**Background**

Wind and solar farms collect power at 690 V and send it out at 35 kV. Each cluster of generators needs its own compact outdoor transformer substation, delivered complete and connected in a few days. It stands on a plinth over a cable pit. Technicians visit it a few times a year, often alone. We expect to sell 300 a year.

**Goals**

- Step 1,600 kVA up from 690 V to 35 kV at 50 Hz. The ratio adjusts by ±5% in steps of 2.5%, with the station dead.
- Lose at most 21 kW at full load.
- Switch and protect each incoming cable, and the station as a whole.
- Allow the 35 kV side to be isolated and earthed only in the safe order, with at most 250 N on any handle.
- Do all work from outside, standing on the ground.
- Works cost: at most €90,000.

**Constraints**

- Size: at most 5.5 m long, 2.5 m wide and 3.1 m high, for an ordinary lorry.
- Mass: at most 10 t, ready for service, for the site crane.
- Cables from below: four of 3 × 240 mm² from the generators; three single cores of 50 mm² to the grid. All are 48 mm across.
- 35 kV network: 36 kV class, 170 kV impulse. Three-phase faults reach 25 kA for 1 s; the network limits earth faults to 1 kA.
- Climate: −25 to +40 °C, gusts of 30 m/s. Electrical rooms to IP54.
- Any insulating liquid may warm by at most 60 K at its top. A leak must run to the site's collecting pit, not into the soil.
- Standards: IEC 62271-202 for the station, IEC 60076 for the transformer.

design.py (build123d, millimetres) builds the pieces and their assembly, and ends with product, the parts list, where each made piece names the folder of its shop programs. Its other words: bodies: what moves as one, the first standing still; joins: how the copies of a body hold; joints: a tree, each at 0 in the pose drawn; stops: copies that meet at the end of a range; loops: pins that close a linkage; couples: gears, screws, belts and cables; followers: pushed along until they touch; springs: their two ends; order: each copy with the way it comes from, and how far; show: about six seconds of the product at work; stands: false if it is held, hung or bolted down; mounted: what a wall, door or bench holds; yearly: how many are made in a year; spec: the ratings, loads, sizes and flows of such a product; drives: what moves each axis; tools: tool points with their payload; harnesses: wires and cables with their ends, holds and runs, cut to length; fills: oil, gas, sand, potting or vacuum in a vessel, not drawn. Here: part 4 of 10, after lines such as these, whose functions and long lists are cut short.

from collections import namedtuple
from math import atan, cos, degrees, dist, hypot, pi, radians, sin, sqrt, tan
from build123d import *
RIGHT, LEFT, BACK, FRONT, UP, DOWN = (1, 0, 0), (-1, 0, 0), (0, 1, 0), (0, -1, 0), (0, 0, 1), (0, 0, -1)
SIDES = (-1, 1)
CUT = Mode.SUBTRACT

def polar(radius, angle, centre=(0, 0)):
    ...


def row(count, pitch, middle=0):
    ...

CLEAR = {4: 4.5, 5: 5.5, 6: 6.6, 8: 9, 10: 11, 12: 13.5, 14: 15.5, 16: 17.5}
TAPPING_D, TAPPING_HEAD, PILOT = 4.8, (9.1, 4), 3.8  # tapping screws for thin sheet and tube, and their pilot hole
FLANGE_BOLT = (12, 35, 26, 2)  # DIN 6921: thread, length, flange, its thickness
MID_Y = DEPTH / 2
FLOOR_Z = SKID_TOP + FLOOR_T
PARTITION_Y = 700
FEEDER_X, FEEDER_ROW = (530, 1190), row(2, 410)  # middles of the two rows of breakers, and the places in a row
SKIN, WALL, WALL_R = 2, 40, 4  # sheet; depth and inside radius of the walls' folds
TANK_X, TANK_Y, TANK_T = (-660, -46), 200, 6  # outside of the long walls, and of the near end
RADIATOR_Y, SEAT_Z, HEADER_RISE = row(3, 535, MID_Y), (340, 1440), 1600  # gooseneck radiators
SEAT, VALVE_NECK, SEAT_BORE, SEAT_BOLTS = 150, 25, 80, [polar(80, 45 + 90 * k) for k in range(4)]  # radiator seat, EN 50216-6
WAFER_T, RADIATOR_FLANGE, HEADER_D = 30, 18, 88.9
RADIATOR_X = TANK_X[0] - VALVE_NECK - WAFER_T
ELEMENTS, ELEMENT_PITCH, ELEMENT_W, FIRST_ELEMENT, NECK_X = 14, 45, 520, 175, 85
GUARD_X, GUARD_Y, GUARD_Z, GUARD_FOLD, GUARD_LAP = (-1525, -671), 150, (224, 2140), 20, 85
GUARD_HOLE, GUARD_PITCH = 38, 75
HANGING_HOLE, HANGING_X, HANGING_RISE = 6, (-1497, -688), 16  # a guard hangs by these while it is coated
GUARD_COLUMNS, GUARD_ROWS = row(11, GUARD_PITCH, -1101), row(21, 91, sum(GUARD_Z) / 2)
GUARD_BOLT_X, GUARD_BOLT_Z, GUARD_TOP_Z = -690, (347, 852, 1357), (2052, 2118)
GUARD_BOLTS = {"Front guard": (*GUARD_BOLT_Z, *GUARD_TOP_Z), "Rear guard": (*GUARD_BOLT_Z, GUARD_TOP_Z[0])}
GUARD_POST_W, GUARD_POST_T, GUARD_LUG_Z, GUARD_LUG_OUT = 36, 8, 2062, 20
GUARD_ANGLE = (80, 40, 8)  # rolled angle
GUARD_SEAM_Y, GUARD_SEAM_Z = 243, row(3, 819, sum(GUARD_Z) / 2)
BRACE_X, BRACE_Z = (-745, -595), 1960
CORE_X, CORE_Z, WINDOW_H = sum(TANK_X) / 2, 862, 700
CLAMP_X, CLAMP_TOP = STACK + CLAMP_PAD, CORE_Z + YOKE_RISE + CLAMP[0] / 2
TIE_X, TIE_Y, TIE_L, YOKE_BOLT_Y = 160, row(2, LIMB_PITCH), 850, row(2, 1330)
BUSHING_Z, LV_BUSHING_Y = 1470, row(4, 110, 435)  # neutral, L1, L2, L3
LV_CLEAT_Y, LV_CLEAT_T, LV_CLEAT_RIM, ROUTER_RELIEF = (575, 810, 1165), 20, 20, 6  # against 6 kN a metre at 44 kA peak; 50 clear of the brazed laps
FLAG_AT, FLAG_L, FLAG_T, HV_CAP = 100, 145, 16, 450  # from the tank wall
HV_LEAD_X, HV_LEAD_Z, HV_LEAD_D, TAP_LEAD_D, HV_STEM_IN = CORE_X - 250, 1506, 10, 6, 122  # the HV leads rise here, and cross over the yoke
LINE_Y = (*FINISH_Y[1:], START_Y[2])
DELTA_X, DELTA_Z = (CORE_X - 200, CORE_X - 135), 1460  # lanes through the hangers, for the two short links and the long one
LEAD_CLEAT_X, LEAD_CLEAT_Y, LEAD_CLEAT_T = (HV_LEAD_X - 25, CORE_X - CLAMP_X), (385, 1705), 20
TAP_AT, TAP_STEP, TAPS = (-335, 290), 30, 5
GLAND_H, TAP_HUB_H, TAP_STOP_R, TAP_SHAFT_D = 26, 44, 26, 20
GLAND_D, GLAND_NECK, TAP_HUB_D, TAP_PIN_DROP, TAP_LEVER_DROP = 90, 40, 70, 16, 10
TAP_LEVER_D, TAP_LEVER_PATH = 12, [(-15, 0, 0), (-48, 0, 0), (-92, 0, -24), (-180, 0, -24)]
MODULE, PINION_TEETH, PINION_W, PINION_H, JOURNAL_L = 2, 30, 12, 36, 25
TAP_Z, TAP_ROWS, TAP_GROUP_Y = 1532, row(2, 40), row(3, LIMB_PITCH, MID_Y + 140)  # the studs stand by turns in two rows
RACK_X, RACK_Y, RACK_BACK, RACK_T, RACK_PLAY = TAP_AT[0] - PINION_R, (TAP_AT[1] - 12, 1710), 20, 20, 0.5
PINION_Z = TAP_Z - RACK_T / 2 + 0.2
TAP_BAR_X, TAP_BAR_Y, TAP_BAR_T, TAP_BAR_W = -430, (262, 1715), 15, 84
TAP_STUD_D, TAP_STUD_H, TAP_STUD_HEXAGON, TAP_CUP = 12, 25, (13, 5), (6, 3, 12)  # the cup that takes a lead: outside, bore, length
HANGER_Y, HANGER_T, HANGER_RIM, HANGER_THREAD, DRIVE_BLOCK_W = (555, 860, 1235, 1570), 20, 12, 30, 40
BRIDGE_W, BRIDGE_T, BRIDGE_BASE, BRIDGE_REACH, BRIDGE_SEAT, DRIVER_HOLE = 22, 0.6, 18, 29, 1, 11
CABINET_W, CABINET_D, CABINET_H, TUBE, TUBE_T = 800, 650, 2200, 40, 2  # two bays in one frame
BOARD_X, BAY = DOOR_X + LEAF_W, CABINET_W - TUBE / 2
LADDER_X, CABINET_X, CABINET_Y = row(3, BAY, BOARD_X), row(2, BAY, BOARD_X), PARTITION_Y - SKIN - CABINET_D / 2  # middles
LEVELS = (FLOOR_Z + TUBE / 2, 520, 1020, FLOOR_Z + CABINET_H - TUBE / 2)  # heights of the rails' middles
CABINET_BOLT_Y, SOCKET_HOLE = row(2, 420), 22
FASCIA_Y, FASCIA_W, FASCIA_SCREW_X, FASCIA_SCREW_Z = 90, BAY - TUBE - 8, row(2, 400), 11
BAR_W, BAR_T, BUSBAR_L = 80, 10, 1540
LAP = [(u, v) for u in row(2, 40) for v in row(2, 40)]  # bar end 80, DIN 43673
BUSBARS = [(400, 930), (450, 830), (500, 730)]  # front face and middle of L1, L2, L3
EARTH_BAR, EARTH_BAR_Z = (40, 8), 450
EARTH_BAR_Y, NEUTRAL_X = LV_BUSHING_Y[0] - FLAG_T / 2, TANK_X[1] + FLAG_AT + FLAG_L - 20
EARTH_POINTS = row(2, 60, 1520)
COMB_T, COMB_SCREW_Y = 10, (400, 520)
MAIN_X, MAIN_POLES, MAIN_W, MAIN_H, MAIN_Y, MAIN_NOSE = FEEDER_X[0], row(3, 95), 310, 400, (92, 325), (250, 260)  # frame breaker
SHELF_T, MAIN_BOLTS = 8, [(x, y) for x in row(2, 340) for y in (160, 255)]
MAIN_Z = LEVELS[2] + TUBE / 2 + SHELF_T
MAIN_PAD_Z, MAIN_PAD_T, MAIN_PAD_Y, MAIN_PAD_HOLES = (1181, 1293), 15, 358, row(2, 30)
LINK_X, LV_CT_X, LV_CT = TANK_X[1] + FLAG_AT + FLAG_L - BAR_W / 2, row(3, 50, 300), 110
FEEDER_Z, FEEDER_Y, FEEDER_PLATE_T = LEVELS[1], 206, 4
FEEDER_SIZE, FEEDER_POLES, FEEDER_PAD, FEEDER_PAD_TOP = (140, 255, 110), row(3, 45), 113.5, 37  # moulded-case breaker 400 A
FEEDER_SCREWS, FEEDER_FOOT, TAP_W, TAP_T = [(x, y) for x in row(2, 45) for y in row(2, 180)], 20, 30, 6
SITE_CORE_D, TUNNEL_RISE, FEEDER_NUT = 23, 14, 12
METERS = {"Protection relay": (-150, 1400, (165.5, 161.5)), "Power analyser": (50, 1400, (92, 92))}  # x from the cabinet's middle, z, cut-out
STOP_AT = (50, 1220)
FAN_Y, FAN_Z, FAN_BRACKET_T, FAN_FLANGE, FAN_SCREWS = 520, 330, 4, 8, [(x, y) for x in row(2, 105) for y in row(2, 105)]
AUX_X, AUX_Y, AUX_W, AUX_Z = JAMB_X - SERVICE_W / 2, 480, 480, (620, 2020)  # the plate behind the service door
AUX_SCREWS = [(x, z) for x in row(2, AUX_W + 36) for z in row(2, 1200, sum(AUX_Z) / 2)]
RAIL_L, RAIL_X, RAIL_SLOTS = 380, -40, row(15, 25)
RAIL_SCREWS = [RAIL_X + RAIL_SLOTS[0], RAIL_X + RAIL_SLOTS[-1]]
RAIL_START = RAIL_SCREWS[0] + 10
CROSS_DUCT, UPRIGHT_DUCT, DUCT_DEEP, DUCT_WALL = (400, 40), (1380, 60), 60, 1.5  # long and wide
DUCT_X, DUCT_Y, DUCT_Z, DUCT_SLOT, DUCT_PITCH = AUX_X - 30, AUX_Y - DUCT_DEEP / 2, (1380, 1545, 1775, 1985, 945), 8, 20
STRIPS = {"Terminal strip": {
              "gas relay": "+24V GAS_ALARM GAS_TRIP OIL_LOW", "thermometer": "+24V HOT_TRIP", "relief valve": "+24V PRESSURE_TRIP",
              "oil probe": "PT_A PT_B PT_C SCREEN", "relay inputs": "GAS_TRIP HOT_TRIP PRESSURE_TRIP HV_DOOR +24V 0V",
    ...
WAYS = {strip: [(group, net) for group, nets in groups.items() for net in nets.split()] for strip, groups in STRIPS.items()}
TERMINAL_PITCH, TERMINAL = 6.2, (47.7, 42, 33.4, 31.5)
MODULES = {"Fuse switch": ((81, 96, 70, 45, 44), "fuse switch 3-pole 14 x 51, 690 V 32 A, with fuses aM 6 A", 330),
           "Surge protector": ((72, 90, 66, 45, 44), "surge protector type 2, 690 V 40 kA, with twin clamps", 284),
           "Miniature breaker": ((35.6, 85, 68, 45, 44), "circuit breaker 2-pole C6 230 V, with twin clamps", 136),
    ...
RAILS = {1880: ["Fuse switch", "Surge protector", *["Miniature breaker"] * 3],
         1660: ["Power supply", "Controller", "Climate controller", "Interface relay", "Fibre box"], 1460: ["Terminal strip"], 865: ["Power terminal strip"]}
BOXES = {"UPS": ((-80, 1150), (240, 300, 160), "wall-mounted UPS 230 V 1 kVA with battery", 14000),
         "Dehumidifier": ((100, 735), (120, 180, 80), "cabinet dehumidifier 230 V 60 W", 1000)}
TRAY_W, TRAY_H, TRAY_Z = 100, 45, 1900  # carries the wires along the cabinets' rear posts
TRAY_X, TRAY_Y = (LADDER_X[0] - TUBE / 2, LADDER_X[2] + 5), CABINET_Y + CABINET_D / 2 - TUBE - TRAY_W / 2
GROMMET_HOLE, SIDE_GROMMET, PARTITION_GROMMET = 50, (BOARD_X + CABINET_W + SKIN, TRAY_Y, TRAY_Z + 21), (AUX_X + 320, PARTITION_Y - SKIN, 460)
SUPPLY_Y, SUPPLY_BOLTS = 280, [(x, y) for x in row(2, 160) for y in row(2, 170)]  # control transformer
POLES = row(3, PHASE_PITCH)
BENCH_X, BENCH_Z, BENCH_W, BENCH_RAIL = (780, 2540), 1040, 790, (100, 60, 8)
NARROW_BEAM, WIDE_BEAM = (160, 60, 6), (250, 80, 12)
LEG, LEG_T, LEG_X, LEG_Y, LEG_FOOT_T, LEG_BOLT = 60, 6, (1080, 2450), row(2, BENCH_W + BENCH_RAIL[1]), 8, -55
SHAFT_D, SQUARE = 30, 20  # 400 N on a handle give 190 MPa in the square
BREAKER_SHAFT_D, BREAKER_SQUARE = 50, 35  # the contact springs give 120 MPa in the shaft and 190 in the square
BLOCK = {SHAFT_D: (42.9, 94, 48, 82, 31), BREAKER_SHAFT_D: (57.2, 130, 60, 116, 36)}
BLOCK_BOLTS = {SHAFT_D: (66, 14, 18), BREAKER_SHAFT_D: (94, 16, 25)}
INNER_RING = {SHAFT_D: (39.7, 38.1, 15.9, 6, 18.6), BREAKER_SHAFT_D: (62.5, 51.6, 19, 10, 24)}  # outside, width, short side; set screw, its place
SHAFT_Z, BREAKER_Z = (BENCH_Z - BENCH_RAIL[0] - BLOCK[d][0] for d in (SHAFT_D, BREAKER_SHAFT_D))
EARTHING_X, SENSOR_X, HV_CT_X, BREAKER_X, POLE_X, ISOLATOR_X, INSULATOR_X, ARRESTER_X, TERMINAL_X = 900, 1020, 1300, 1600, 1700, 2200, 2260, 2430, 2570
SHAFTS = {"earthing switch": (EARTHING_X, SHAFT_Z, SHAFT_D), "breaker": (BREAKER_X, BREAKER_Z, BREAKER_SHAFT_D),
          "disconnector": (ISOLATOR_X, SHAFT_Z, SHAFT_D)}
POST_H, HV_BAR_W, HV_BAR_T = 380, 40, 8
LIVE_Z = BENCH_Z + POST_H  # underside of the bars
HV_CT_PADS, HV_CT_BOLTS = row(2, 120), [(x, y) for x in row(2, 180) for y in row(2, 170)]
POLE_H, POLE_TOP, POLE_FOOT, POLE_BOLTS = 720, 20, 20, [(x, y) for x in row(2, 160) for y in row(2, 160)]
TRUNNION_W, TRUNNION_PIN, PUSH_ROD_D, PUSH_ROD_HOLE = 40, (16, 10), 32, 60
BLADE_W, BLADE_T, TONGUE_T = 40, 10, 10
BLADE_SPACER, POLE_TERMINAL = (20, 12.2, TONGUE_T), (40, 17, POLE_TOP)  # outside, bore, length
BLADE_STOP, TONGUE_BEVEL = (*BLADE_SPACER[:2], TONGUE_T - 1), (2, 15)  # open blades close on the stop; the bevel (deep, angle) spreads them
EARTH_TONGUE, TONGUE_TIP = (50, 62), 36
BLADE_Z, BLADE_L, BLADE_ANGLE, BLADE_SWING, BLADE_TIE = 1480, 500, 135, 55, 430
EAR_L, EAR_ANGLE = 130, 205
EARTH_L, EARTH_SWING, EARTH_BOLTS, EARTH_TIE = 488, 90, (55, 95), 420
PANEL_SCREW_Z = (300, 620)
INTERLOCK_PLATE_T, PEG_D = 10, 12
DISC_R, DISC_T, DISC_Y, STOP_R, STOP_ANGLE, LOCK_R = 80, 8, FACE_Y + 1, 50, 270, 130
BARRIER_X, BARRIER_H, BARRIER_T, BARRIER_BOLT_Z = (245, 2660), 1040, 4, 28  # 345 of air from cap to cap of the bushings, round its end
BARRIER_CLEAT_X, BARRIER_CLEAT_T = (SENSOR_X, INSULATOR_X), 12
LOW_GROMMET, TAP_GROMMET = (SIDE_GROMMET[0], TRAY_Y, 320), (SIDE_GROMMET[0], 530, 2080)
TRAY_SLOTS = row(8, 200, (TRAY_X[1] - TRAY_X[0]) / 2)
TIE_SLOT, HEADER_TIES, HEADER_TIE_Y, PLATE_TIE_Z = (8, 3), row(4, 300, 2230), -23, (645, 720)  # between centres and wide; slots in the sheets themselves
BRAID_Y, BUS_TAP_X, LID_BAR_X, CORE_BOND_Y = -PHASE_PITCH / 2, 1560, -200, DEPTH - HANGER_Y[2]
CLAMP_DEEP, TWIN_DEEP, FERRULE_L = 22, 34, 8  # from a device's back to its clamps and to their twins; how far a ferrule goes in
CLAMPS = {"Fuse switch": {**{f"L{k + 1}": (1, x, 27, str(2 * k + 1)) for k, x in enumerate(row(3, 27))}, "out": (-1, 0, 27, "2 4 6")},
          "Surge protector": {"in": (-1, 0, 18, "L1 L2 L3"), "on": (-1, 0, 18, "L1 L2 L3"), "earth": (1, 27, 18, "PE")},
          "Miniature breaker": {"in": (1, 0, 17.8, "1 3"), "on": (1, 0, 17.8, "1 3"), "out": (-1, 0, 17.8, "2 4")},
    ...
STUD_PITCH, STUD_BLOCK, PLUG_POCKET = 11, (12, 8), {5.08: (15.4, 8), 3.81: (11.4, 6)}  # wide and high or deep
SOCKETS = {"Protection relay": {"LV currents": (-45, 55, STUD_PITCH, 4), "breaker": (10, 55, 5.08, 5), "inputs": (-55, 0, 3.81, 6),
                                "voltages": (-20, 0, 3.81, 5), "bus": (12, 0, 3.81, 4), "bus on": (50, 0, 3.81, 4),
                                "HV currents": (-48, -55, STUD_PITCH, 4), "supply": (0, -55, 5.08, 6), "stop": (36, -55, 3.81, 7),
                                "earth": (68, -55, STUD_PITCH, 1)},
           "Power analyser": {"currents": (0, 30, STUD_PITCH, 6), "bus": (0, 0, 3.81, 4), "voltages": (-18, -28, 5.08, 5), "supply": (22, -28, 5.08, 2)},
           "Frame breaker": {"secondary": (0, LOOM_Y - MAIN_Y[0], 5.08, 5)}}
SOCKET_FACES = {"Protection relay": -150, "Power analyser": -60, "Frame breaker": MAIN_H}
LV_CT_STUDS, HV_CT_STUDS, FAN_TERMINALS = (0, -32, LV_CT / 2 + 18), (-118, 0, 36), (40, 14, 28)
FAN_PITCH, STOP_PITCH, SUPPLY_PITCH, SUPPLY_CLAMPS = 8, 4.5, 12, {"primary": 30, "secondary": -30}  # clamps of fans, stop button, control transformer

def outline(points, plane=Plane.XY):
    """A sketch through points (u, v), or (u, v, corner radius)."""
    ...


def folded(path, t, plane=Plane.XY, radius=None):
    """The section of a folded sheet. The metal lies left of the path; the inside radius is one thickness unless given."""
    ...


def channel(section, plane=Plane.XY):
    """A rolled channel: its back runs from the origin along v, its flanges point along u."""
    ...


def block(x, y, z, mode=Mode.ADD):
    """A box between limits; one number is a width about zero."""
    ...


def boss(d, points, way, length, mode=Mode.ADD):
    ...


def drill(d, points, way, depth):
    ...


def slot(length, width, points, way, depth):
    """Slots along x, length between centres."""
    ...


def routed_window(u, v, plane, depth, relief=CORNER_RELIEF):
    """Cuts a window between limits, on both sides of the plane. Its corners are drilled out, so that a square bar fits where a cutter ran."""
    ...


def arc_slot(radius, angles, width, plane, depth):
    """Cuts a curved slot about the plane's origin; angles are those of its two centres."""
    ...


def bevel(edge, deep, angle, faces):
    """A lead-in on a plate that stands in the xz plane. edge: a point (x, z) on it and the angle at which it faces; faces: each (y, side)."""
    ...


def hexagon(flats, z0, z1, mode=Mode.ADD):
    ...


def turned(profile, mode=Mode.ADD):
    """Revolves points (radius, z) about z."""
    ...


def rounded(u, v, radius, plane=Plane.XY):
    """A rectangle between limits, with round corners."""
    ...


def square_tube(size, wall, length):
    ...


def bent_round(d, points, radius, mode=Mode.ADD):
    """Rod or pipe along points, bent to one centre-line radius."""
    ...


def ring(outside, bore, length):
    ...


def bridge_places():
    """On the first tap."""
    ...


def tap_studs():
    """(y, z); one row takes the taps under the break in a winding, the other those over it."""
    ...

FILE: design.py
def make_tap_bar():
    with BuildPart() as part:
        block((-TAP_BAR_T, 0), [y - MID_Y for y in TAP_BAR_Y], TAP_BAR_W)
        for d, spots in ((8, tap_studs()), (DRIVER_HOLE, [(y, TAP_Z) for y in bridge_places()] + [(y, HV_LEAD_Z) for y in LINE_Y])):
            drill(d, [(0, y - MID_Y, z - TAP_Z) for y, z in spots], LEFT, TAP_BAR_T)
    return part.part


def make_tap_stud():
    (flats, collar), (cup, bore, deep), r = TAP_STUD_HEXAGON, TAP_CUP, TAP_STUD_D / 2
    end = -TAP_BAR_T - deep
    with BuildPart() as part:  # screwed into the bar by its hexagon; the tap lead is soldered into the cup
        turned([(0, end), (cup / 2, end), (cup / 2, -TAP_BAR_T - 1), (4, -TAP_BAR_T), (4, -3), (3.1, -3), (3.1, 0), (r, 0), (r, TAP_STUD_H, 3), (0, TAP_STUD_H)])
        hexagon(flats, 0, collar)
        drill(bore, [(0, 0, end)], UP, deep - 2)
    return part.part


def make_tap_bridge():
    crest = TAP_ROWS[1] - TAP_STUD_D / 2 + 0.45  # its rounded crests are drawn 0.3 into the studs that they press on
    finger = [(0, BRIDGE_BASE / 2), (-BRIDGE_REACH, crest), (-BRIDGE_REACH - 6, crest - 3)]
    with BuildPart() as part:  # a U between the rows, with a finger of its own on each stud
        extrude(folded([(x, -z) for x, z in finger[::-1]] + finger, BRIDGE_T, Plane.XZ, 2), BRIDGE_W / 2, both=True)
        drill(CLEAR[5], [(0, 0, 0)], LEFT, BRIDGE_T)
    return part.part


def bar_window(depth, relief):
    routed_window(row(2, TAP_BAR_T + 0.2, -TAP_BAR_T / 2), (-TAP_BAR_W / 2, TAP_BAR_W / 2 + 0.2), Plane.XZ, depth, relief)


def make_tap_hanger():
    foot, top, rack = CLAMP_TOP + LEAD_CLEAT_T - TAP_Z, TAP_BAR_W / 2 + HANGER_RIM, RACK_X - TAP_BAR_X
    heel, toe, nose = DELTA_X[0] - TAP_BAR_X - 22, LEAD_CLEAT_X[1] - TAP_BAR_X + 12, rack + MODULE + HANGER_RIM
    with BuildPart() as part:  # stands on the lead cleat; the origin is on the face of the tap bar, between the rows
        extrude(outline([(heel, foot), (toe, foot), (toe, -top, 10), (nose, -top, 10), (nose, top, 10), (toe, top, 10), (heel, -top, 10)], Plane.XZ),
                HANGER_T / 2, both=True)
        bar_window(HANGER_T, ROUTER_RELIEF)
        routed_window((rack - RACK_BACK - RACK_PLAY, rack + MODULE + RACK_PLAY), row(2, RACK_T + 2 * RACK_PLAY), Plane.XZ, HANGER_T, ROUTER_RELIEF)
        drill(HV_LEAD_D + 2, [(x - TAP_BAR_X, -HANGER_T / 2, DELTA_Z - TAP_Z) for x in DELTA_X], BACK, HANGER_T)
        drill(10, [(CORE_X - TIE_X - TAP_BAR_X, 0, foot)], UP, HANGER_THREAD)
    return part.part


def make_drive_block():
    top, back, axis = TAP_BAR_W / 2 + HANGER_RIM, RACK_X - RACK_BACK - TAP_BAR_X - 0.1, TAP_AT[0] - TAP_BAR_X
    heel, bed, nose = -TAP_BAR_T - HANGER_RIM, PINION_Z - TAP_Z - 0.3, axis + DRIVE_BLOCK_W / 2
    with BuildPart() as part:  # on the tap bar's end: it bears the pinion and backs the rack, so that the mesh doesn't depend on the lid
        extrude(outline([(heel, -top, 6), (HANGER_RIM, -top, 6), (back, bed - JOURNAL_L, 10), (nose, bed - JOURNAL_L), (nose, bed), (back, bed),
                         (back, RACK_T / 2 + 4), (HANGER_RIM, top, 6), (heel, top, 6)], Plane.XZ), DRIVE_BLOCK_W / 2, both=True)
        drill(DRIVER_HOLE, [(back, -DRIVE_BLOCK_W / 2, bed)], BACK, DRIVE_BLOCK_W)
        bar_window(DRIVE_BLOCK_W, DRIVER_HOLE)
        drill(TAP_SHAFT_D, [(axis, 0, bed)], DOWN, JOURNAL_L)
    return part.part


def make_tap_hub():
    with BuildPart() as part:
        turned([(TAP_SHAFT_D / 2, 0.2), (TAP_HUB_D / 2, 0.2), (TAP_HUB_D / 2, TAP_HUB_H - 2), (TAP_HUB_D / 2 - 2, TAP_HUB_H), (TAP_SHAFT_D / 2, TAP_HUB_H)])
        drill(6, [(0, -35, TAP_HUB_H - TAP_PIN_DROP)], BACK, 70)
        drill(12.1, [(-35, 0, TAP_HUB_H - TAP_LEVER_DROP)], RIGHT, 20)
        arc_slot(TAP_STOP_R, (240, 240 - (TAPS - 1) * TAP_STEP), 6.2, Plane.XY, 8)  # the stop pin runs here
    return part.part


def make_tap_lever():
    with BuildPart() as part:
        bent_round(TAP_LEVER_D, TAP_LEVER_PATH, 2 * TAP_LEVER_D)
    return part.part


def make_tap_grip():
    bore = (TAP_LEVER_D - 0.1) / 2
    with BuildPart() as part:
        turned([(bore, 0), (12, 0), (19, 18, 20), (14, 42, 20), (21, 85, 30), (17, 105, 8), (0, 105), (0, 80), (bore, 80)])
    return part.part


# ================================================================ pieces: radiators and guard
def make_radiator_valve():
    with BuildPart() as part:  # its neck is welded to the tank, so that it stays when the radiator comes off; its face is the radiator seat
        extrude(rounded(row(2, SEAT), row(2, SEAT), 15, Plane.YZ), WAFER_T, LEFT)
        boss(HEADER_D, [(0, 0, 0)], RIGHT, VALVE_NECK)
        drill(16, [(0, y, z) for y, z in SEAT_BOLTS], LEFT, WAFER_T)
        drill(SEAT_BORE, [(VALVE_NECK, 0, 0)], LEFT, VALVE_NECK + WAFER_T)
        drill(12.1, [(-WAFER_T / 2, 0, -55)], UP, SEAT)
    return part.part


def make_radiator_valve_disc():
    with BuildPart() as part:  # drawn open
        boss(SEAT_BORE - 0.6, [(-WAFER_T / 2, -2, 0)], BACK, 4)
        boss(12, [(-WAFER_T / 2, 0, -54.9)], UP, SEAT / 2 + 58)
        block(row(2, 14, -WAFER_T / 2), 14, (SEAT / 2 + 0.2, SEAT / 2 + 18))
    return part.part


def make_radiator():
    end, inlet = GUARD_X[0] + 2 * SKIN - RADIATOR_X, SEAT_Z[1] - SEAT_Z[0]
    with BuildPart() as part:  # the origin is the middle of the lower flange's face
        for wall, mode in ((0, Mode.ADD), (1, CUT)):
            d, last = HEADER_D - 8 * wall, end + 20 + 4 * wall
            thick, wide, over = 5 - 1.2 * wall, ELEMENT_W / 2 - 8 * wall, 75 - 8 * wall
            with BuildSketch(Plane.XY.offset(-over)):
                with Locations(*[(-FIRST_ELEMENT - k * ELEMENT_PITCH, 0) for k in range(ELEMENTS)]):
                    Rectangle(2 * thick, 2 * wide)
            extrude(amount=HEADER_RISE + 2 * over, mode=mode)
            if not wall:
                for z in (0, inlet):
                    extrude(rounded(row(2, SEAT), row(2, SEAT, z), 15, Plane.YZ), RADIATOR_FLANGE, LEFT)
                    drill(18, [(0, u, z + v) for u, v in SEAT_BOLTS], LEFT, RADIATOR_FLANGE)
                block((-NECK_X - 20, BRACE_X[0] + 15 - RADIATOR_X), 6, row(2, 30, BRACE_Z - SEAT_Z[0]))  # lifting lug
                for z, way in ((HEADER_RISE, UP), (0, DOWN)):  # vent and drain plugs
                    boss(20, [(-FIRST_ELEMENT - ELEMENT_PITCH / 2, 0, z)], way, 60)
            boss(d, [(0, 0, 0)], LEFT, -last, mode)
            bent_round(d, [(0, 0, inlet), (-NECK_X, 0, inlet), (-NECK_X, 0, HEADER_RISE), (last, 0, HEADER_RISE)], 60, mode)
        drill(CLEAR[8], [(BRACE_X[0] - RADIATOR_X, -3, BRACE_Z - SEAT_Z[0])], BACK, 6)
        boss(30, [(end, 0, z) for z in (0, HEADER_RISE)], RIGHT, 20)
        drill(8, [(end, 0, z) for z in (0, HEADER_RISE)], RIGHT, 18)
    return part.part


def guard_panel(name):
    wide, (low, high) = GUARD_X[1] - GUARD_X[0], GUARD_Z
    extrude(folded([(0, GUARD_LAP), (0, 0), (wide, 0)], SKIN, Plane.XY.offset(2 * SKIN)), high - low - 4 * SKIN, UP)
    extrude(folded([(GUARD_FOLD, high - low), (0, high - low), (0, 0), (GUARD_FOLD, 0)], SKIN, Plane.YZ.offset(2 * SKIN)), wide - 2 * SKIN, RIGHT)
    drill(GUARD_HOLE, [(x - GUARD_X[0], 0, z - low) for x in GUARD_COLUMNS for z in GUARD_ROWS], BACK, SKIN)
    drill(HANGING_HOLE, [(x - GUARD_X[0], 0, HANGING_RISE) for x in HANGING_X], BACK, SKIN)
    drill(CLEAR[8], [(GUARD_BOLT_X - GUARD_X[0], 0, z - low) for z in GUARD_BOLTS[name]], BACK, SKIN)
    drill(CLEAR[5], [(0, RADIATOR_Y[0] - GUARD_SEAM_Y - GUARD_Y, z - low) for z in GUARD_SEAM_Z], RIGHT, SKIN)


def make_front_guard():
    with BuildPart() as part:
        guard_panel("Front guard")
    return part.part


def make_rear_guard():
    with BuildPart() as part:
        guard_panel("Rear guard")
        mirror(about=Plane.XZ, mode=Mode.REPLACE)
    return part.part


def make_end_guard():
    half, low, high = (RADIATOR_Y[1] - RADIATOR_Y[0]) / 2 - 0.5, *GUARD_Z
    with BuildPart() as part:
        extrude(folded([(GUARD_FOLD, half), (0, half), (0, -half), (GUARD_FOLD, -half)], SKIN), high - low, UP)
        drill(GUARD_HOLE, [(0, y, z - low) for y in row(6, GUARD_PITCH) for z in GUARD_ROWS], RIGHT, SKIN)
        drill(PILOT, [(0, k * GUARD_SEAM_Y, z - low) for k in SIDES for z in GUARD_SEAM_Z], RIGHT, SKIN)
        drill(CLEAR[8], [(0, 0, SEAT_Z[0] + z - low) for z in (0, HEADER_RISE)], RIGHT, SKIN)
    return part.part

def make_guard_post():
    low, high = GUARD_Z
    with BuildPart() as part:
        block(GUARD_POST_W, GUARD_POST_T, (6, high - low - 6))
        drill(CLEAR[8], [(0, -GUARD_POST_T / 2, z - low) for z in GUARD_BOLT_Z], BACK, GUARD_POST_T)
        drill(8, [(0, -GUARD_POST_T / 2, z - low) for z in GUARD_TOP_Z], BACK, GUARD_POST_T)
    return part.part


def make_guard_lug():
    with BuildPart() as part:
        block((-10, 0), (0, 35), 50)
        drill(10, [(0, GUARD_LUG_OUT, 0)], LEFT, 10)
    return part.part


def make_guard_bracket():
    long, short, t = GUARD_ANGLE
    with BuildPart() as part:
        extrude(outline([(0, 0), (0, long), (-t, long), (-t, t), (-short, t), (-short, 0)]), 24, both=True)
        drill(8, [(GUARD_BOLT_X - TANK_X[0], 0, 0)], BACK, t)
    return part.part


def make_radiator_brace():
    span = BRACE_X[1] - BRACE_X[0]
    with BuildPart() as part:
        block((-14, span + 14), (0, 10), 25)
        drill(8, [(0, 0, 0)], BACK, 10)
    return part.part


# ================================================================ pieces: LV switchgear
def make_cabinet_post():
    with BuildPart() as part:
        square_tube(TUBE, TUBE_T, CABINET_H)
    return part.part


def make_cabinet_side_rail():
    length = CABINET_D - 2 * TUBE
    with BuildPart() as part:
        square_tube(TUBE, TUBE_T, length)
        for d, depth in ((CLEAR[8], TUBE), (SOCKET_HOLE, TUBE_T)):  # the floor bolts bear on the lower wall
            drill(d, [(0, -TUBE / 2, length / 2 + y) for y in CABINET_BOLT_Y], BACK, depth)
        drill(PILOT, [(-TUBE / 2, 0, length / 2 + y - CABINET_Y) for y in COMB_SCREW_Y], RIGHT, TUBE)
    return part.part


def make_cabinet_cross_rail():
    length = BAY - TUBE
    with BuildPart() as part:
        square_tube(TUBE, TUBE_T, length)
        drill(PILOT, [(-TUBE / 2, k * FASCIA_SCREW_Z, length / 2 + x) for x in FASCIA_SCREW_X for k in SIDES], RIGHT, TUBE_T)
    return part.part


def fascia_screws(low, high):
    return [(x, z) for x in FASCIA_SCREW_X for z in (LEVELS[low] + FASCIA_SCREW_Z, LEVELS[high] - FASCIA_SCREW_Z)]


def fascia(low, high):
    """A cover between two levels; z from the lower one."""
    extrude(rounded(row(2, FASCIA_W), (1, LEVELS[high] - LEVELS[low] - 1), 3, Plane.XZ), SKIN / 2, both=True)
    drill(CLEAR[5], [(x, -SKIN, z - LEVELS[low]) for x, z in fascia_screws(low, high)], BACK, 2 * SKIN)
    slot(60, 8, [(x, -SKIN, z) for x in row(7, 90) for z in row(4, 24, 960 if low else 150)], BACK, 2 * SKIN)  # vents


def make_feeder_cover():
    with BuildPart() as part:
        fascia(0, 2)
        for x in FEEDER_ROW:
            block(row(2, 60, FEEDER_X[0] - CABINET_X[0] + x), SKIN, row(2, 70, FEEDER_Z - LEVELS[0]), CUT)
    return part.part


def make_breaker_cover():
    with BuildPart() as part:
        fascia(2, 3)
        block(row(2, MAIN_NOSE[0] + 4, MAIN_X - CABINET_X[0]), SKIN, row(2, MAIN_NOSE[1] + 4, MAIN_Z + MAIN_H / 2 - LEVELS[2]), CUT)
    return part.part


def make_meter_cover():
    with BuildPart() as part:
        fascia(2, 3)
        for x, z, (wide, high) in METERS.values():
            block(row(2, wide, x), SKIN, row(2, high, z - LEVELS[2]), CUT)
        drill(22.5, [(STOP_AT[0], -SKIN, STOP_AT[1] - LEVELS[2])], BACK, 2 * SKIN)  # 22 mm hole
    return part.part


def make_cabinet_side():
    with BuildPart() as part:
        block((0, SKIN), CABINET_D, (0, CABINET_H))
        drill(GROMMET_HOLE, [(0, y - CABINET_Y, z - FLOOR_Z) for _, y, z in (SIDE_GROMMET, LOW_GROMMET, TAP_GROMMET)], RIGHT, SKIN)
    return part.part


def make_wire_tray():
    half = TRAY_W / 2
    with BuildPart() as part:
        extrude(folded([(-half, TRAY_H), (-half, 0), (half, 0), (half, TRAY_H)], SKIN, Plane.YZ), TRAY_X[1] - TRAY_X[0], RIGHT)
        slot(20, 7, [(x, y, 0) for x in TRAY_SLOTS for y in row(2, 50)], UP, SKIN)  # for cable ties
    return part.part


def make_breaker_shelf():
    with BuildPart() as part:
        block(400, (8, MAIN_Y[1] - MAIN_Y[0] - 8), (-SHELF_T, 0))
        drill(8, [(x, y - MAIN_Y[0], 0) for x, y in MAIN_BOLTS], DOWN, SHELF_T)
    return part.part


def make_feeder_plate():
    with BuildPart() as part:
        block(550, (0, FEEDER_PLATE_T), 210)
        drill(5, [(x + u, 0, v) for x in FEEDER_ROW for u, v in FEEDER_SCREWS], BACK, FEEDER_PLATE_T)
    return part.part


def make_fan_bracket():
    drop, t = LEVELS[0] + TUBE / 2 - FAN_Z, FAN_BRACKET_T
    with BuildPart() as part:
        extrude(folded([(-70, -t), (80, -t), (80, drop), (130, drop)], t, Plane.YZ), 75, both=True)
        drill(115, [(0, 0, 0)], DOWN, t)
        drill(4, [(x, y, 0) for x, y in FAN_SCREWS], DOWN, t)
    return part.part


def make_fan_frame():
    with BuildPart() as part:
        extrude(rounded((-60, 60), (-60, 60), 6), 38, UP)
        drill(115, [(0, 0, 0)], UP, 38)
        for z in (0, 38):  # finger guards
            for radius in row(5, 9, 33):
                turned([(radius - 1, z), (radius + 1, z), (radius + 1, z + 2), (radius - 1, z + 2)])
            block(118, 4, (z, z + 2))
            block(4, 118, (z, z + 2))
        block(118, 8, (0, 5))
        boss(64, [(0, 0, 0)], UP, 5)
        boss(12, [(0, 0, 0)], UP, 28)
        block(FAN_TERMINALS[0], (60, 60 + FAN_TERMINALS[1]), row(2, FAN_TERMINALS[2], 19))  # three clamps at each end
        for side in SIDES:
            drill(5, [(side * FAN_TERMINALS[0] / 2, 60 + FAN_TERMINALS[1] / 2, z) for z in row(3, FAN_PITCH, 19)], (-side, 0, 0), FERRULE_L)
        drill(4.3, [(x, y, 0) for x, y in FAN_SCREWS], UP, FAN_FLANGE)
        drill(11, [(x, y, FAN_FLANGE) for x, y in FAN_SCREWS], UP, 38)
    return part.part


def make_fan_rotor():
    with BuildPart() as part:
        turned([(6.05, 5.2), (32, 5.2), (32, 36, 3), (0, 36), (0, 28), (6.05, 28)])
        with Locations(*[Rot(0, 0, 72 * k) * Pos(39, 0, 21) * Rot(35, 0, 0) for k in range(5)]):
            Box(30, 38, 1.5)
    return part.part


def make_busbar_comb():
    top = LEVELS[2] + TUBE / 2 - EARTH_BAR_Z
    with BuildPart() as part:  # y from the cabinet's middle, z from the earth bar
        extrude(outline([(-135, -40, 8), (185, -40, 8), (185, top, 8), (-10, top, 8), (-10, 42, 10), (-135, 42, 8)], Plane.YZ), COMB_T / 2, both=True)
        for y, z in BUSBARS:
            routed_window(row(2, BAR_T + 0.4, y + BAR_T / 2 - CABINET_Y), row(2, BAR_W + 0.4, z + 0.2 - EARTH_BAR_Z), Plane.YZ, COMB_T)
        routed_window(row(2, EARTH_BAR[1] + 0.4, EARTH_BAR_Y + EARTH_BAR[1] / 2 - CABINET_Y), row(2, EARTH_BAR[0] + 0.4, 0.2), Plane.YZ, COMB_T)
        drill(CLEAR[5], [(-COMB_T / 2, y - CABINET_Y, z - EARTH_BAR_Z) for y in COMB_SCREW_Y for z in LEVELS[1:3]], RIGHT, COMB_T)
    return part.part


def feeder_poles(k):
    return [middle + x + FEEDER_POLES[k] for middle in FEEDER_X for x in FEEDER_ROW]


def busbar(k):
    with BuildPart() as part:
        block(BUSBAR_L, (0, BAR_T), BAR_W)
        drill(CLEAR[12], [(MAIN_X + MAIN_POLES[k] + u - BOARD_X, 0, v) for u, v in LAP[::3]], BACK, BAR_T)
        drill(10, [(x - BOARD_X, 0, 0) for x in (*feeder_poles(k), BUS_TAP_X)], BACK, BAR_T)
    return part.part


def bus_riser(k):
    y, z = BUSBARS[k][0] + BAR_T - MAIN_PAD_Y, BUSBARS[k][1] - MAIN_PAD_Z[0]
    with BuildPart() as part:
        extrude(folded([(-22, -BAR_T), (y, -BAR_T), (y, z - BAR_W / 2)], BAR_T, Plane.YZ, 12), BAR_W / 2, both=True)
        drill(CLEAR[12], [(x, 0, 0) for x in MAIN_PAD_HOLES], DOWN, BAR_T)
        drill(CLEAR[12], [(u, y, z + v) for u, v in LAP[::3]], BACK, BAR_T)
    return part.part


def bus_dropper(k):
    y, z = LV_BUSHING_Y[k + 1] + FLAG_T / 2 + 2 * BAR_T - MAIN_PAD_Y, BUSHING_Z - MAIN_PAD_Z[1] - MAIN_PAD_T
    with BuildPart() as part:
        extrude(folded([(-22, 0), (y, 0), (y, z + BAR_W / 2)], BAR_T, Plane.YZ, 12), BAR_W / 2, both=True)
        drill(CLEAR[12], [(x, 0, 0) for x in MAIN_PAD_HOLES], UP, BAR_T)
    return part.part


def bus_link(k):
    span = MAIN_X + MAIN_POLES[k] - LINK_X
    with BuildPart() as part:
        block((-BAR_W / 2, span + BAR_W / 2), (0, BAR_T), BAR_W)
        drill(CLEAR[12], [(u, 0, v) for u, v in LAP], BACK, BAR_T)
    return part.part


def feeder_tap(k):
    y, z = BUSBARS[k][0] - FEEDER_Y + FEEDER_PAD_TOP, BUSBARS[k][1] - FEEDER_Z - FEEDER_PAD
    with BuildPart() as part:
        extrude(folded([(0, -13), (0, z - 62), (y, z - 62), (y, z + 15)], TAP_T, Plane.YZ, 8), TAP_W / 2, both=True)
        drill(CLEAR[10], [(0, 0, 0), (0, y, z)], FRONT, TAP_T)
    return part.part


def make_busbar_l1():
    return busbar(0)


def make_busbar_l2():
    return busbar(1)


def make_busbar_l3():
    return busbar(2)


def make_bus_riser_l1():
    return bus_riser(0)


def make_bus_riser_l2():
    return bus_riser(1)


def make_bus_riser_l3():
    return bus_riser(2)


def make_bus_dropper_l1():
    return bus_dropper(0)


def make_bus_dropper_l2():
    return bus_dropper(1)


def make_bus_dropper_l3():
    return bus_dropper(2)


def make_bus_link_l1():
    return bus_link(0)


def make_bus_link_l2():
    return bus_link(1)


def make_bus_link_l3():
    return bus_link(2)


def make_feeder_tap_l1():
    return feeder_tap(0)


def make_feeder_tap_l2():
    return feeder_tap(1)


def make_feeder_tap_l3():
    return feeder_tap(2)


def make_earth_bar():
    with BuildPart() as part:
        block(BUSBAR_L, (0, EARTH_BAR[1]), EARTH_BAR[0])
        drill(CLEAR[12], [(x - BOARD_X, 0, 0) for x in (NEUTRAL_X, EARTH_POINTS[1])], BACK, EARTH_BAR[1])
        drill(8, [(EARTH_POINTS[0] - BOARD_X, 0, 0)], BACK, EARTH_BAR[1])
    return part.part


def make_neutral_link():
    with BuildPart() as part:
        block(EARTH_BAR[0], (-EARTH_BAR[1], 0), (-20, BUSHING_Z + BAR_W / 2 - EARTH_BAR_Z))
        drill(CLEAR[12], [(0, 0, z) for z in (0, *row(2, 40, BUSHING_Z - EARTH_BAR_Z))], FRONT, EARTH_BAR[1])
    return part.part


def sockets(name):
    """Pockets for pluggable terminals, and blocks for studs."""
    face = SOCKET_FACES[name]
    out = 1 if face > 0 else -1
    for x, y, pitch, poles in SOCKETS[name].values():
        if pitch == STUD_PITCH:
            block(row(2, poles * pitch, x), row(2, STUD_BLOCK[0], y), (face, face + out * STUD_BLOCK[1]))
        else:
            wide, deep = PLUG_POCKET[pitch]
            block(row(2, poles * pitch + 1.2, x), row(2, wide, y), (face, face - out * deep), CUT)


def make_frame_breaker():
    deep = MAIN_Y[1] - MAIN_Y[0]
    with BuildPart() as part:
        block(MAIN_W, (0, deep), (0, MAIN_H))
        block(MAIN_W + 56, (30, deep - 30), (0, 6))
        block(MAIN_NOSE[0], (-30, 0), row(2, MAIN_NOSE[1], MAIN_H / 2))
        block((-110, -40), (-30, -27), (200, 310), CUT)  # trip unit
        block((80, 105), (-40, -30), (100, 300))  # charging lever
        boss(26, [(x, -30, 250) for x in (-5, 40)], FRONT, 5)  # on, off
        for x in MAIN_POLES:  # arc chutes vent upward
            block(row(2, 70, x), (90, deep - 20), (MAIN_H - 12, MAIN_H), CUT)
        drill(CLEAR[8], [(x, y - MAIN_Y[0], 0) for x, y in MAIN_BOLTS], UP, 6)
        sockets("Frame breaker")
    return part.part


def make_frame_breaker_pads():
    with BuildPart() as part:
        for x in MAIN_POLES:
            for z in MAIN_PAD_Z:
                block(row(2, 60, x), (MAIN_Y[1] - MAIN_Y[0], MAIN_PAD_Y + 22 - MAIN_Y[0]), (z - MAIN_Z, z + MAIN_PAD_T - MAIN_Z))
        drill(CLEAR[12], [(x + u, MAIN_PAD_Y - MAIN_Y[0], 0) for x in MAIN_POLES for u in MAIN_PAD_HOLES], UP, MAIN_H)
    return part.part


def feeder_pads():
    return [(x, k * FEEDER_PAD, FEEDER_PAD_TOP) for x in FEEDER_POLES for k in SIDES]


def make_feeder_breaker():
    wide, high, deep = FEEDER_SIZE
    with BuildPart() as part:
        block(wide, high, (0, deep))
        block(22.5, 25.5, (deep, deep + 22))
        for x, y, z in feeder_pads():
            block(row(2, 31.5, x), row(2, 28, y), (z - 4, deep), CUT)
        drill(17, feeder_pads(), DOWN, 18)
        drill(5.4, [(x, y, 0) for x, y in FEEDER_SCREWS], UP, deep)
        drill(11, [(x, y, FEEDER_FOOT) for x, y in FEEDER_SCREWS], UP, deep)
    return part.part


def make_feeder_breaker_pads():
    with BuildPart() as part:
        for x, y, z in feeder_pads():
            block(row(2, 30, x), row(2, 28, y), (z - 4, z))
        boss(16, feeder_pads()[1::2], DOWN, FEEDER_NUT)  # captive nuts
        drill(10, feeder_pads()[1::2], DOWN, FEEDER_NUT)
        for x, y, z in feeder_pads()[::2]:  # tunnel terminals for the site cables
            block(row(2, 30, x), row(2, 28, y), (z, z + 34))
            boss(16, [(x, y, z + 34)], UP, 6)
            drill(SITE_CORE_D, [(x, y - 14, z + TUNNEL_RISE)], BACK, 24)
    return part.part


def make_lv_current_transformer():
    with BuildPart() as part:
        extrude(rounded(row(2, LV_CT), row(2, LV_CT + 20), 12, Plane.YZ), 20, both=True)
        block(40, BAR_T + 1, row(2, BAR_W + 1, 0.5), CUT)  # CT window
        drill(5, [(0, 0, 0)], UP, LV_CT)
        drill(12, [(0, 0, LV_CT / 2 + 6)], UP, 4)
        block(STUD_BLOCK[0], row(2, 2 * STUD_PITCH, LV_CT_STUDS[1]), (LV_CT / 2, LV_CT_STUDS[2]))  # S1 and S2
    return part.part


def panel_instrument(name, bezel, proud):
    cutout = METERS[name][2]
    with BuildPart() as part:
        block(bezel, bezel, (0, proud))
        block(cutout[0] - 0.6, cutout[1] - 0.6, (SOCKET_FACES[name], 0))
        sockets(name)
        block(0.75 * bezel, (-0.1 * bezel, 0.38 * bezel), (proud - 1, proud), CUT)
        boss(0.1 * bezel, [(x, -0.3 * bezel, proud) for x in row(4, 0.2 * bezel)], UP, 1.5)
        barb, root = cutout[0] / 2 + 0.6, cutout[0] / 2 - 1  # spring catches
        extrude(outline([(barb, -SKIN), (-barb, -SKIN), (-root, -SKIN - 12), (root, -SKIN - 12)], Plane.XZ), 8, both=True)
    return part.part


def make_protection_relay():
    return panel_instrument("Protection relay", 177, 45)


def make_power_analyser():
    return panel_instrument("Power analyser", 96, 12)


def make_stop_button():
    with BuildPart() as part:
        turned([(0, -45), (10, -45), (10, -13), (11, -13), (11, 0), (14.75, 0), (14.75, 11), (10, 11), (10, 20), (20, 20), (20, 39, 8), (0, 39)])
        drill(3, [(x, 0, -45) for x in row(4, STOP_PITCH)], UP, FERRULE_L)
    return part.part


def make_stop_button_nut():
    return ring(30, 22, 6)


def cable_gaps():
    """Where one cable's ways end and the next one's begin on the power terminal strip, from the control plate's middle."""
    groups, left = [None, *[group for group, _ in WAYS["Power terminal strip"]], None], RAIL_START + MODULES["End stop"][0][0]
    return [left + k * TERMINAL_PITCH for k in range(len(groups) - 1) if groups[k] != groups[k + 1]]


def make_control_plate():
    half, deep = AUX_W / 2, PARTITION_Y - 2 * SKIN - AUX_Y
    with BuildPart() as part:
        extrude(folded([(-half - 32, deep), (-half, deep), (-half, 0), (half, 0), (half, deep), (half + 32, deep)], SKIN), AUX_Z[1] - AUX_Z[0], UP)
        drill(CLEAR[5], [(x, deep, z - AUX_Z[0]) for x, z in AUX_SCREWS], BACK, SKIN)
        drill(PILOT, [(x, 0, z - AUX_Z[0]) for x, z in [(x, z) for x in RAIL_SCREWS for z in RAILS] + box_screws()], BACK, SKIN)
        with BuildSketch(Plane.XZ) as ties:  # strain relief: a slot at each side of each cable to the power terminals
            with Locations(*[(x, z - AUX_Z[0]) for x in cable_gaps() for z in PLATE_TIE_Z]):
                SlotCenterToCenter(*TIE_SLOT, rotation=90)
        extrude(ties.sketch, SKIN, BACK, mode=CUT)
    return part.part


def box_screws():
    return [(x, z + k * (size[1] / 2 + 10)) for (x, z), size, _, _ in BOXES.values() for k in SIDES]


def make_din_rail():
    half = [(13.5, 0), (13.5, 6.5), (17.5, 6.5), (17.5, 7.5), (12.5, 7.5), (12.5, 1)]
    with BuildPart() as part:  # DIN rail 35 x 7.5, EN 60715
        extrude(outline(half + [(-y, z) for y, z in half[::-1]], Plane.YZ), RAIL_L / 2, both=True)
        slot(9.7, 5.3, [(x, 0, 0) for x in RAIL_SLOTS], UP, 1)
    return part.part


def wiring_duct(length, wide, gates=()):
    """Along x. One wall is cut away at the gates, where other ducts meet it."""
    with BuildPart() as part:
        block(length, wide, (0, DUCT_DEEP))
        block(length, wide - 2 * DUCT_WALL, (DUCT_WALL, DUCT_DEEP - DUCT_WALL), CUT)
        with Locations(*[(x, 0, DUCT_DEEP / 2) for x in row(length // DUCT_PITCH, DUCT_PITCH)]):
            Box(DUCT_SLOT, wide, DUCT_DEEP - 12, mode=CUT)
        for x in gates:
            block(row(2, CROSS_DUCT[1] - 2 * DUCT_WALL, x), (0, wide), (6, DUCT_DEEP - 6), CUT)
    return part.part


def make_cross_duct():
    return wiring_duct(*CROSS_DUCT)


def make_upright_duct():
    return wiring_duct(*UPRIGHT_DUCT, [z - sum(AUX_Z) / 2 for z in DUCT_Z])


def clamp_mouths(name):
    """A device's wire entries: by its row of clamps, or a strip's by side, the place of each pin."""
    high = MODULES[name][0][1] if name in MODULES else BOXES[name][1][1]
    ways = " ".join(str(k + 1) for k in range(len(WAYS.get(name, ()))))
    rows = {side: (side, 0, TERMINAL_PITCH, ways) for side in SIDES} if ways else CLAMPS.get(name, {})
    return {group: (pitch, {pin: (x, side * (high / 2 - FERRULE_L), TWIN_DEEP if group == "on" else CLAMP_DEEP)
                            for pin, x in zip(pins.split(), row(len(pins.split()), pitch, middle))})
            for group, (side, middle, pitch, pins) in rows.items()}


def wire_entries(name):
    for pitch, pins in clamp_mouths(name).values():
        places = list(pins.values())
        drill(min(pitch - 1, 7), places, BACK if places[0][1] > 0 else FRONT, FERRULE_L)


def make_module(name):
    wide, high, deep, nose, shoulder = MODULES[name][0]
    with BuildPart() as part:
        block(wide, high, (0, shoulder + 5.5))
        block(wide, nose, (0, deep + 5.5))
        block(wide, 32, (0, 5.5), CUT)  # DIN foot
        block(wide, 35.2, (4.3, 5.5), CUT)
        wire_entries(name)
        if name in STRIPS:  # a clamping screw at each side of each way
            with Locations(*[(x, y, deep + 5.5) for x in row(len(WAYS[name]), TERMINAL_PITCH) for y in row(2, 22)]):
                Box(4.4, 4.4, 8, mode=CUT)
        elif name in ("Miniature breaker", "Fuse switch"):  # the handle, on
            block(wide - 6, (2, 10), (deep, deep + 14))
        elif name == "Fibre box":  # couplers
            with Locations(*[(0, y, deep + 5.5) for y in row(6, 13)]):
                Box(13, 9, 16)
    return part.part


def make_wall_box(name):
    wide, high, deep = BOXES[name][1]
    with BuildPart() as part:
        extrude(rounded(row(2, wide), row(2, high), 6), deep, UP)
        block(wide / 2, high + 40, (0, 2))
        drill(CLEAR[5], [(0, y, 0) for y in row(2, high + 20)], UP, 2)
        wire_entries(name)
    return part.part


def make_control_transformer():
    with BuildPart() as part:
        block(192, 200, (0, 3))
        block(192, 100, (0, 163))
        extrude(rounded((-62, 62), (-72, 72), 20, Plane.XY.offset(37)), 92, UP)
        block(120, 30, (163, 190))
        drill(6, [(x, 0, 190) for middle in SUPPLY_CLAMPS.values() for x in row(3, SUPPLY_PITCH, middle)], DOWN, FERRULE_L)
        drill(CLEAR[6], [(x, y, 0) for x, y in SUPPLY_BOLTS], UP, 3)
    return part.part


# ================================================================ pieces: HV switchgear
def make_bench_rail():
    high, wide, _ = BENCH_RAIL
    with BuildPart() as part:
        extrude(channel(BENCH_RAIL, Plane((0, 0, -high / 2), x_dir=BACK, z_dir=RIGHT)), BENCH_X[1] - BENCH_X[0], RIGHT)
        for x, _, d in SHAFTS.values():
            pitch, bolt, _ = BLOCK_BOLTS[d]
            drill(CLEAR[bolt], [(u - BENCH_X[0], wide / 2, -high / 2) for u in row(2, pitch, x)], UP, high)
    return part.part


def bench_beam(section):
    extrude(channel(section, Plane((section[0] / 2, 0, 0), x_dir=DOWN, z_dir=BACK)), BENCH_W / 2, both=True)


def make_insulator_beam():
    with BuildPart() as part:
        bench_beam(NARROW_BEAM)
        drill(CLEAR[12], [(0, y, 0) for y in POLES], DOWN, NARROW_BEAM[2])
    return part.part


def make_transformer_beam():
    with BuildPart() as part:
        bench_beam(WIDE_BEAM)
        drill(12, [(u, y + v, 0) for y in POLES for u, v in HV_CT_BOLTS], DOWN, WIDE_BEAM[2])
    return part.part


def make_pole_beam():
    with BuildPart() as part:
        bench_beam(WIDE_BEAM)
        drill(PUSH_ROD_HOLE, [(0, y, 0) for y in POLES], DOWN, WIDE_BEAM[2])
        drill(12, [(u, y + v, 0) for y in POLES for u, v in POLE_BOLTS], DOWN, WIDE_BEAM[2])
    return part.part


def make_bench_leg():
    with BuildPart() as part:
        square_tube(LEG, LEG_T, BENCH_Z - BENCH_RAIL[0] - FLOOR_Z - LEG_FOOT_T)
        drill(6, [(0, LEG / 2, z - FLOOR_Z - LEG_FOOT_T) for z in PANEL_SCREW_Z], FRONT, LEG_T)
    return part.part


def make_bench_foot():
    with BuildPart() as part:
        block((LEG_BOLT - 20, LEG / 2 + 10), LEG, (0, LEG_FOOT_T))
        drill(CLEAR[12], [(LEG_BOLT, 0, 0)], UP, LEG_FOOT_T)
    return part.part


def make_barrier_cleat():
    with BuildPart() as part:
        extrude(outline([(-55, 0), (55, 0), (55, 50, 15), (-55, 50, 15)], Plane.XZ), BARRIER_CLEAT_T, BACK)
        drill(12, [(0, 0, BARRIER_BOLT_Z)], BACK, BARRIER_CLEAT_T)
    return part.part


def make_phase_barrier():
    with BuildPart() as part:
        extrude(rounded((0, BARRIER_X[1] - BARRIER_X[0]), (0, BARRIER_H), 40, Plane.XZ), BARRIER_T / 2, both=True)
        drill(CLEAR[12], [(x - BARRIER_X[0], -BARRIER_T / 2, BARRIER_BOLT_Z) for x in BARRIER_CLEAT_X], BACK, BARRIER_T)
    return part.part


def make_pillow_block(d):
    (high, length, wide, housing, thick), (pitch, bolt, deep) = BLOCK[d], BLOCK_BOLTS[d]
    with BuildPart() as part:
        extrude(rounded(row(2, length), row(2, wide), 6), deep + 3, UP)
        extrude(outline([(1 - length / 2, 8), (length / 2 - 1, 8), (housing / 2, high), (-housing / 2, high)], Plane.XZ), thick / 2, both=True)
        boss(housing, [(0, -thick / 2, high)], BACK, thick)
        block(length, wide, (-10, 0), CUT)
        drill(INNER_RING[d][0] + 0.1, [(0, -wide / 2, high)], BACK, wide)
        for side in SIDES:
            drill(INNER_RING[d][0] + 18, [(0, side * (thick / 2 - 6), high)], (0, side, 0), 6)
        drill(bolt, [(x, 0, 0) for x in row(2, pitch)], UP, deep)
    return part.part

def make_bearing_ring(d):
    (outside, wide, short, screw, place), high = INNER_RING[d], BLOCK[d][0]
    with BuildPart() as part:
        boss(outside, [(0, short, high)], FRONT, wide)
        drill(d, [(0, short, high)], FRONT, wide)
        drill(screw, [(0, -place, high)], UP, outside)  # one of its two set screws is drawn
    return part.part


def switch_shaft(d, square, length):
    """Along y, with its shoulder at the origin."""
    boss(d - 0.02, [(0, 0, 0)], FRONT, DISC_Y - LEG_Y[0] + 35)
    block(square, (0, length), square)


def make_hand_shaft():
    with BuildPart() as part:
        switch_shaft(SHAFT_D, SQUARE, DISC_T)
        drill(12, [(0, DISC_T, 0)], FRONT, FLANGE_BOLT[1] + 8)
    return part.part


def make_breaker_shaft():
    with BuildPart() as part:
        switch_shaft(BREAKER_SHAFT_D, BREAKER_SQUARE, 45)
    return part.part


def arm(length, wide, thick, angle=0):
    """A round-ended link from the origin, standing in the xz plane."""
    with BuildSketch(Plane.XZ) as sketch:
        with Locations(polar(length / 2, angle)):
            SlotCenterToCenter(length, wide, rotation=angle)
    extrude(sketch.sketch, thick / 2, both=True)


def cross_holes(d, points):
    drill(d, [(x, -20, z) for x, z in points], BACK, 40)


def make_earthing_arm():
    with BuildPart() as part:
        arm(EARTH_BOLTS[1], 50, TONGUE_T, 180)
        cross_holes(SHAFT_D + 0.2, [(0, 0)])
        cross_holes(CLEAR[12], [(-x, 0) for x in EARTH_BOLTS])
    return part.part


def make_earthing_blade():
    with BuildPart() as part:
        arm(EARTH_L - EARTH_BOLTS[0], BLADE_W, BLADE_T, 180)
        cross_holes(CLEAR[12], [(EARTH_BOLTS[0] - x, 0) for x in (*EARTH_BOLTS, EARTH_TIE)])
    return part.part


def make_blade_spacer():
    return ring(*BLADE_SPACER)


def make_blade_stop():
    return ring(*BLADE_STOP)


def make_disconnector_crank():
    with BuildPart() as part:
        arm(EAR_L, 50, BLADE_T, EAR_ANGLE)
        cross_holes(SHAFT_D + 0.2, [(0, 0)])
        cross_holes(10, [polar(EAR_L, EAR_ANGLE)])
    return part.part


def make_disconnector_blade():
    with BuildPart() as part:
        arm(BLADE_L, BLADE_W, BLADE_T, BLADE_ANGLE)
        arm(EAR_L, BLADE_W - 4, BLADE_T, EAR_ANGLE)
        cross_holes(12.2, [(0, 0), polar(BLADE_TIE, BLADE_ANGLE), polar(EAR_L, EAR_ANGLE)])
    return part.part


def make_insulating_link():
    with BuildPart() as part:
        arm(BLADE_Z - SHAFT_Z, BLADE_W, TONGUE_T - 0.5, 90)
        cross_holes(PEG_D + 0.2, [(0, 0)])
        cross_holes(BLADE_SPACER[0] + 0.2, [(0, BLADE_Z - SHAFT_Z)])
    return part.part


def earthing_edge():
    return (-EARTH_TONGUE[0] / 2, -EARTH_TONGUE[1] / 2), 180


def make_earthing_tongue():
    half, low = EARTH_TONGUE[0] / 2, -EARTH_TONGUE[1]
    with BuildPart() as part:
        extrude(outline([(-half, 0), (-half, low, 15), (half, low, 15), (half, 0)], Plane.XZ), TONGUE_T / 2, both=True)
        bevel(earthing_edge(), *TONGUE_BEVEL, zip(row(2, TONGUE_T), SIDES))
    return part.part


def make_hinge_tongue():
    eye = BLADE_Z - LIVE_Z - HV_BAR_T
    with BuildPart() as part:
        extrude(outline([(-28, 0), (28, 0), (28, eye + 26, 24), (-28, eye + 26, 24)], Plane.XZ), TONGUE_T / 2, both=True)
        cross_holes(12.2, [(0, eye)])
    return part.part


def blade_tip():
    """Of the shut disconnector, (x, z) from the top of the pole bar."""
    return polar(BLADE_L, BLADE_ANGLE, (ISOLATOR_X - POLE_X, BLADE_Z - BENCH_Z - POLE_H - HV_BAR_T))


def contact_edge():
    return tuple(v + TONGUE_TIP / 2 for v in blade_tip()), BLADE_ANGLE - 90
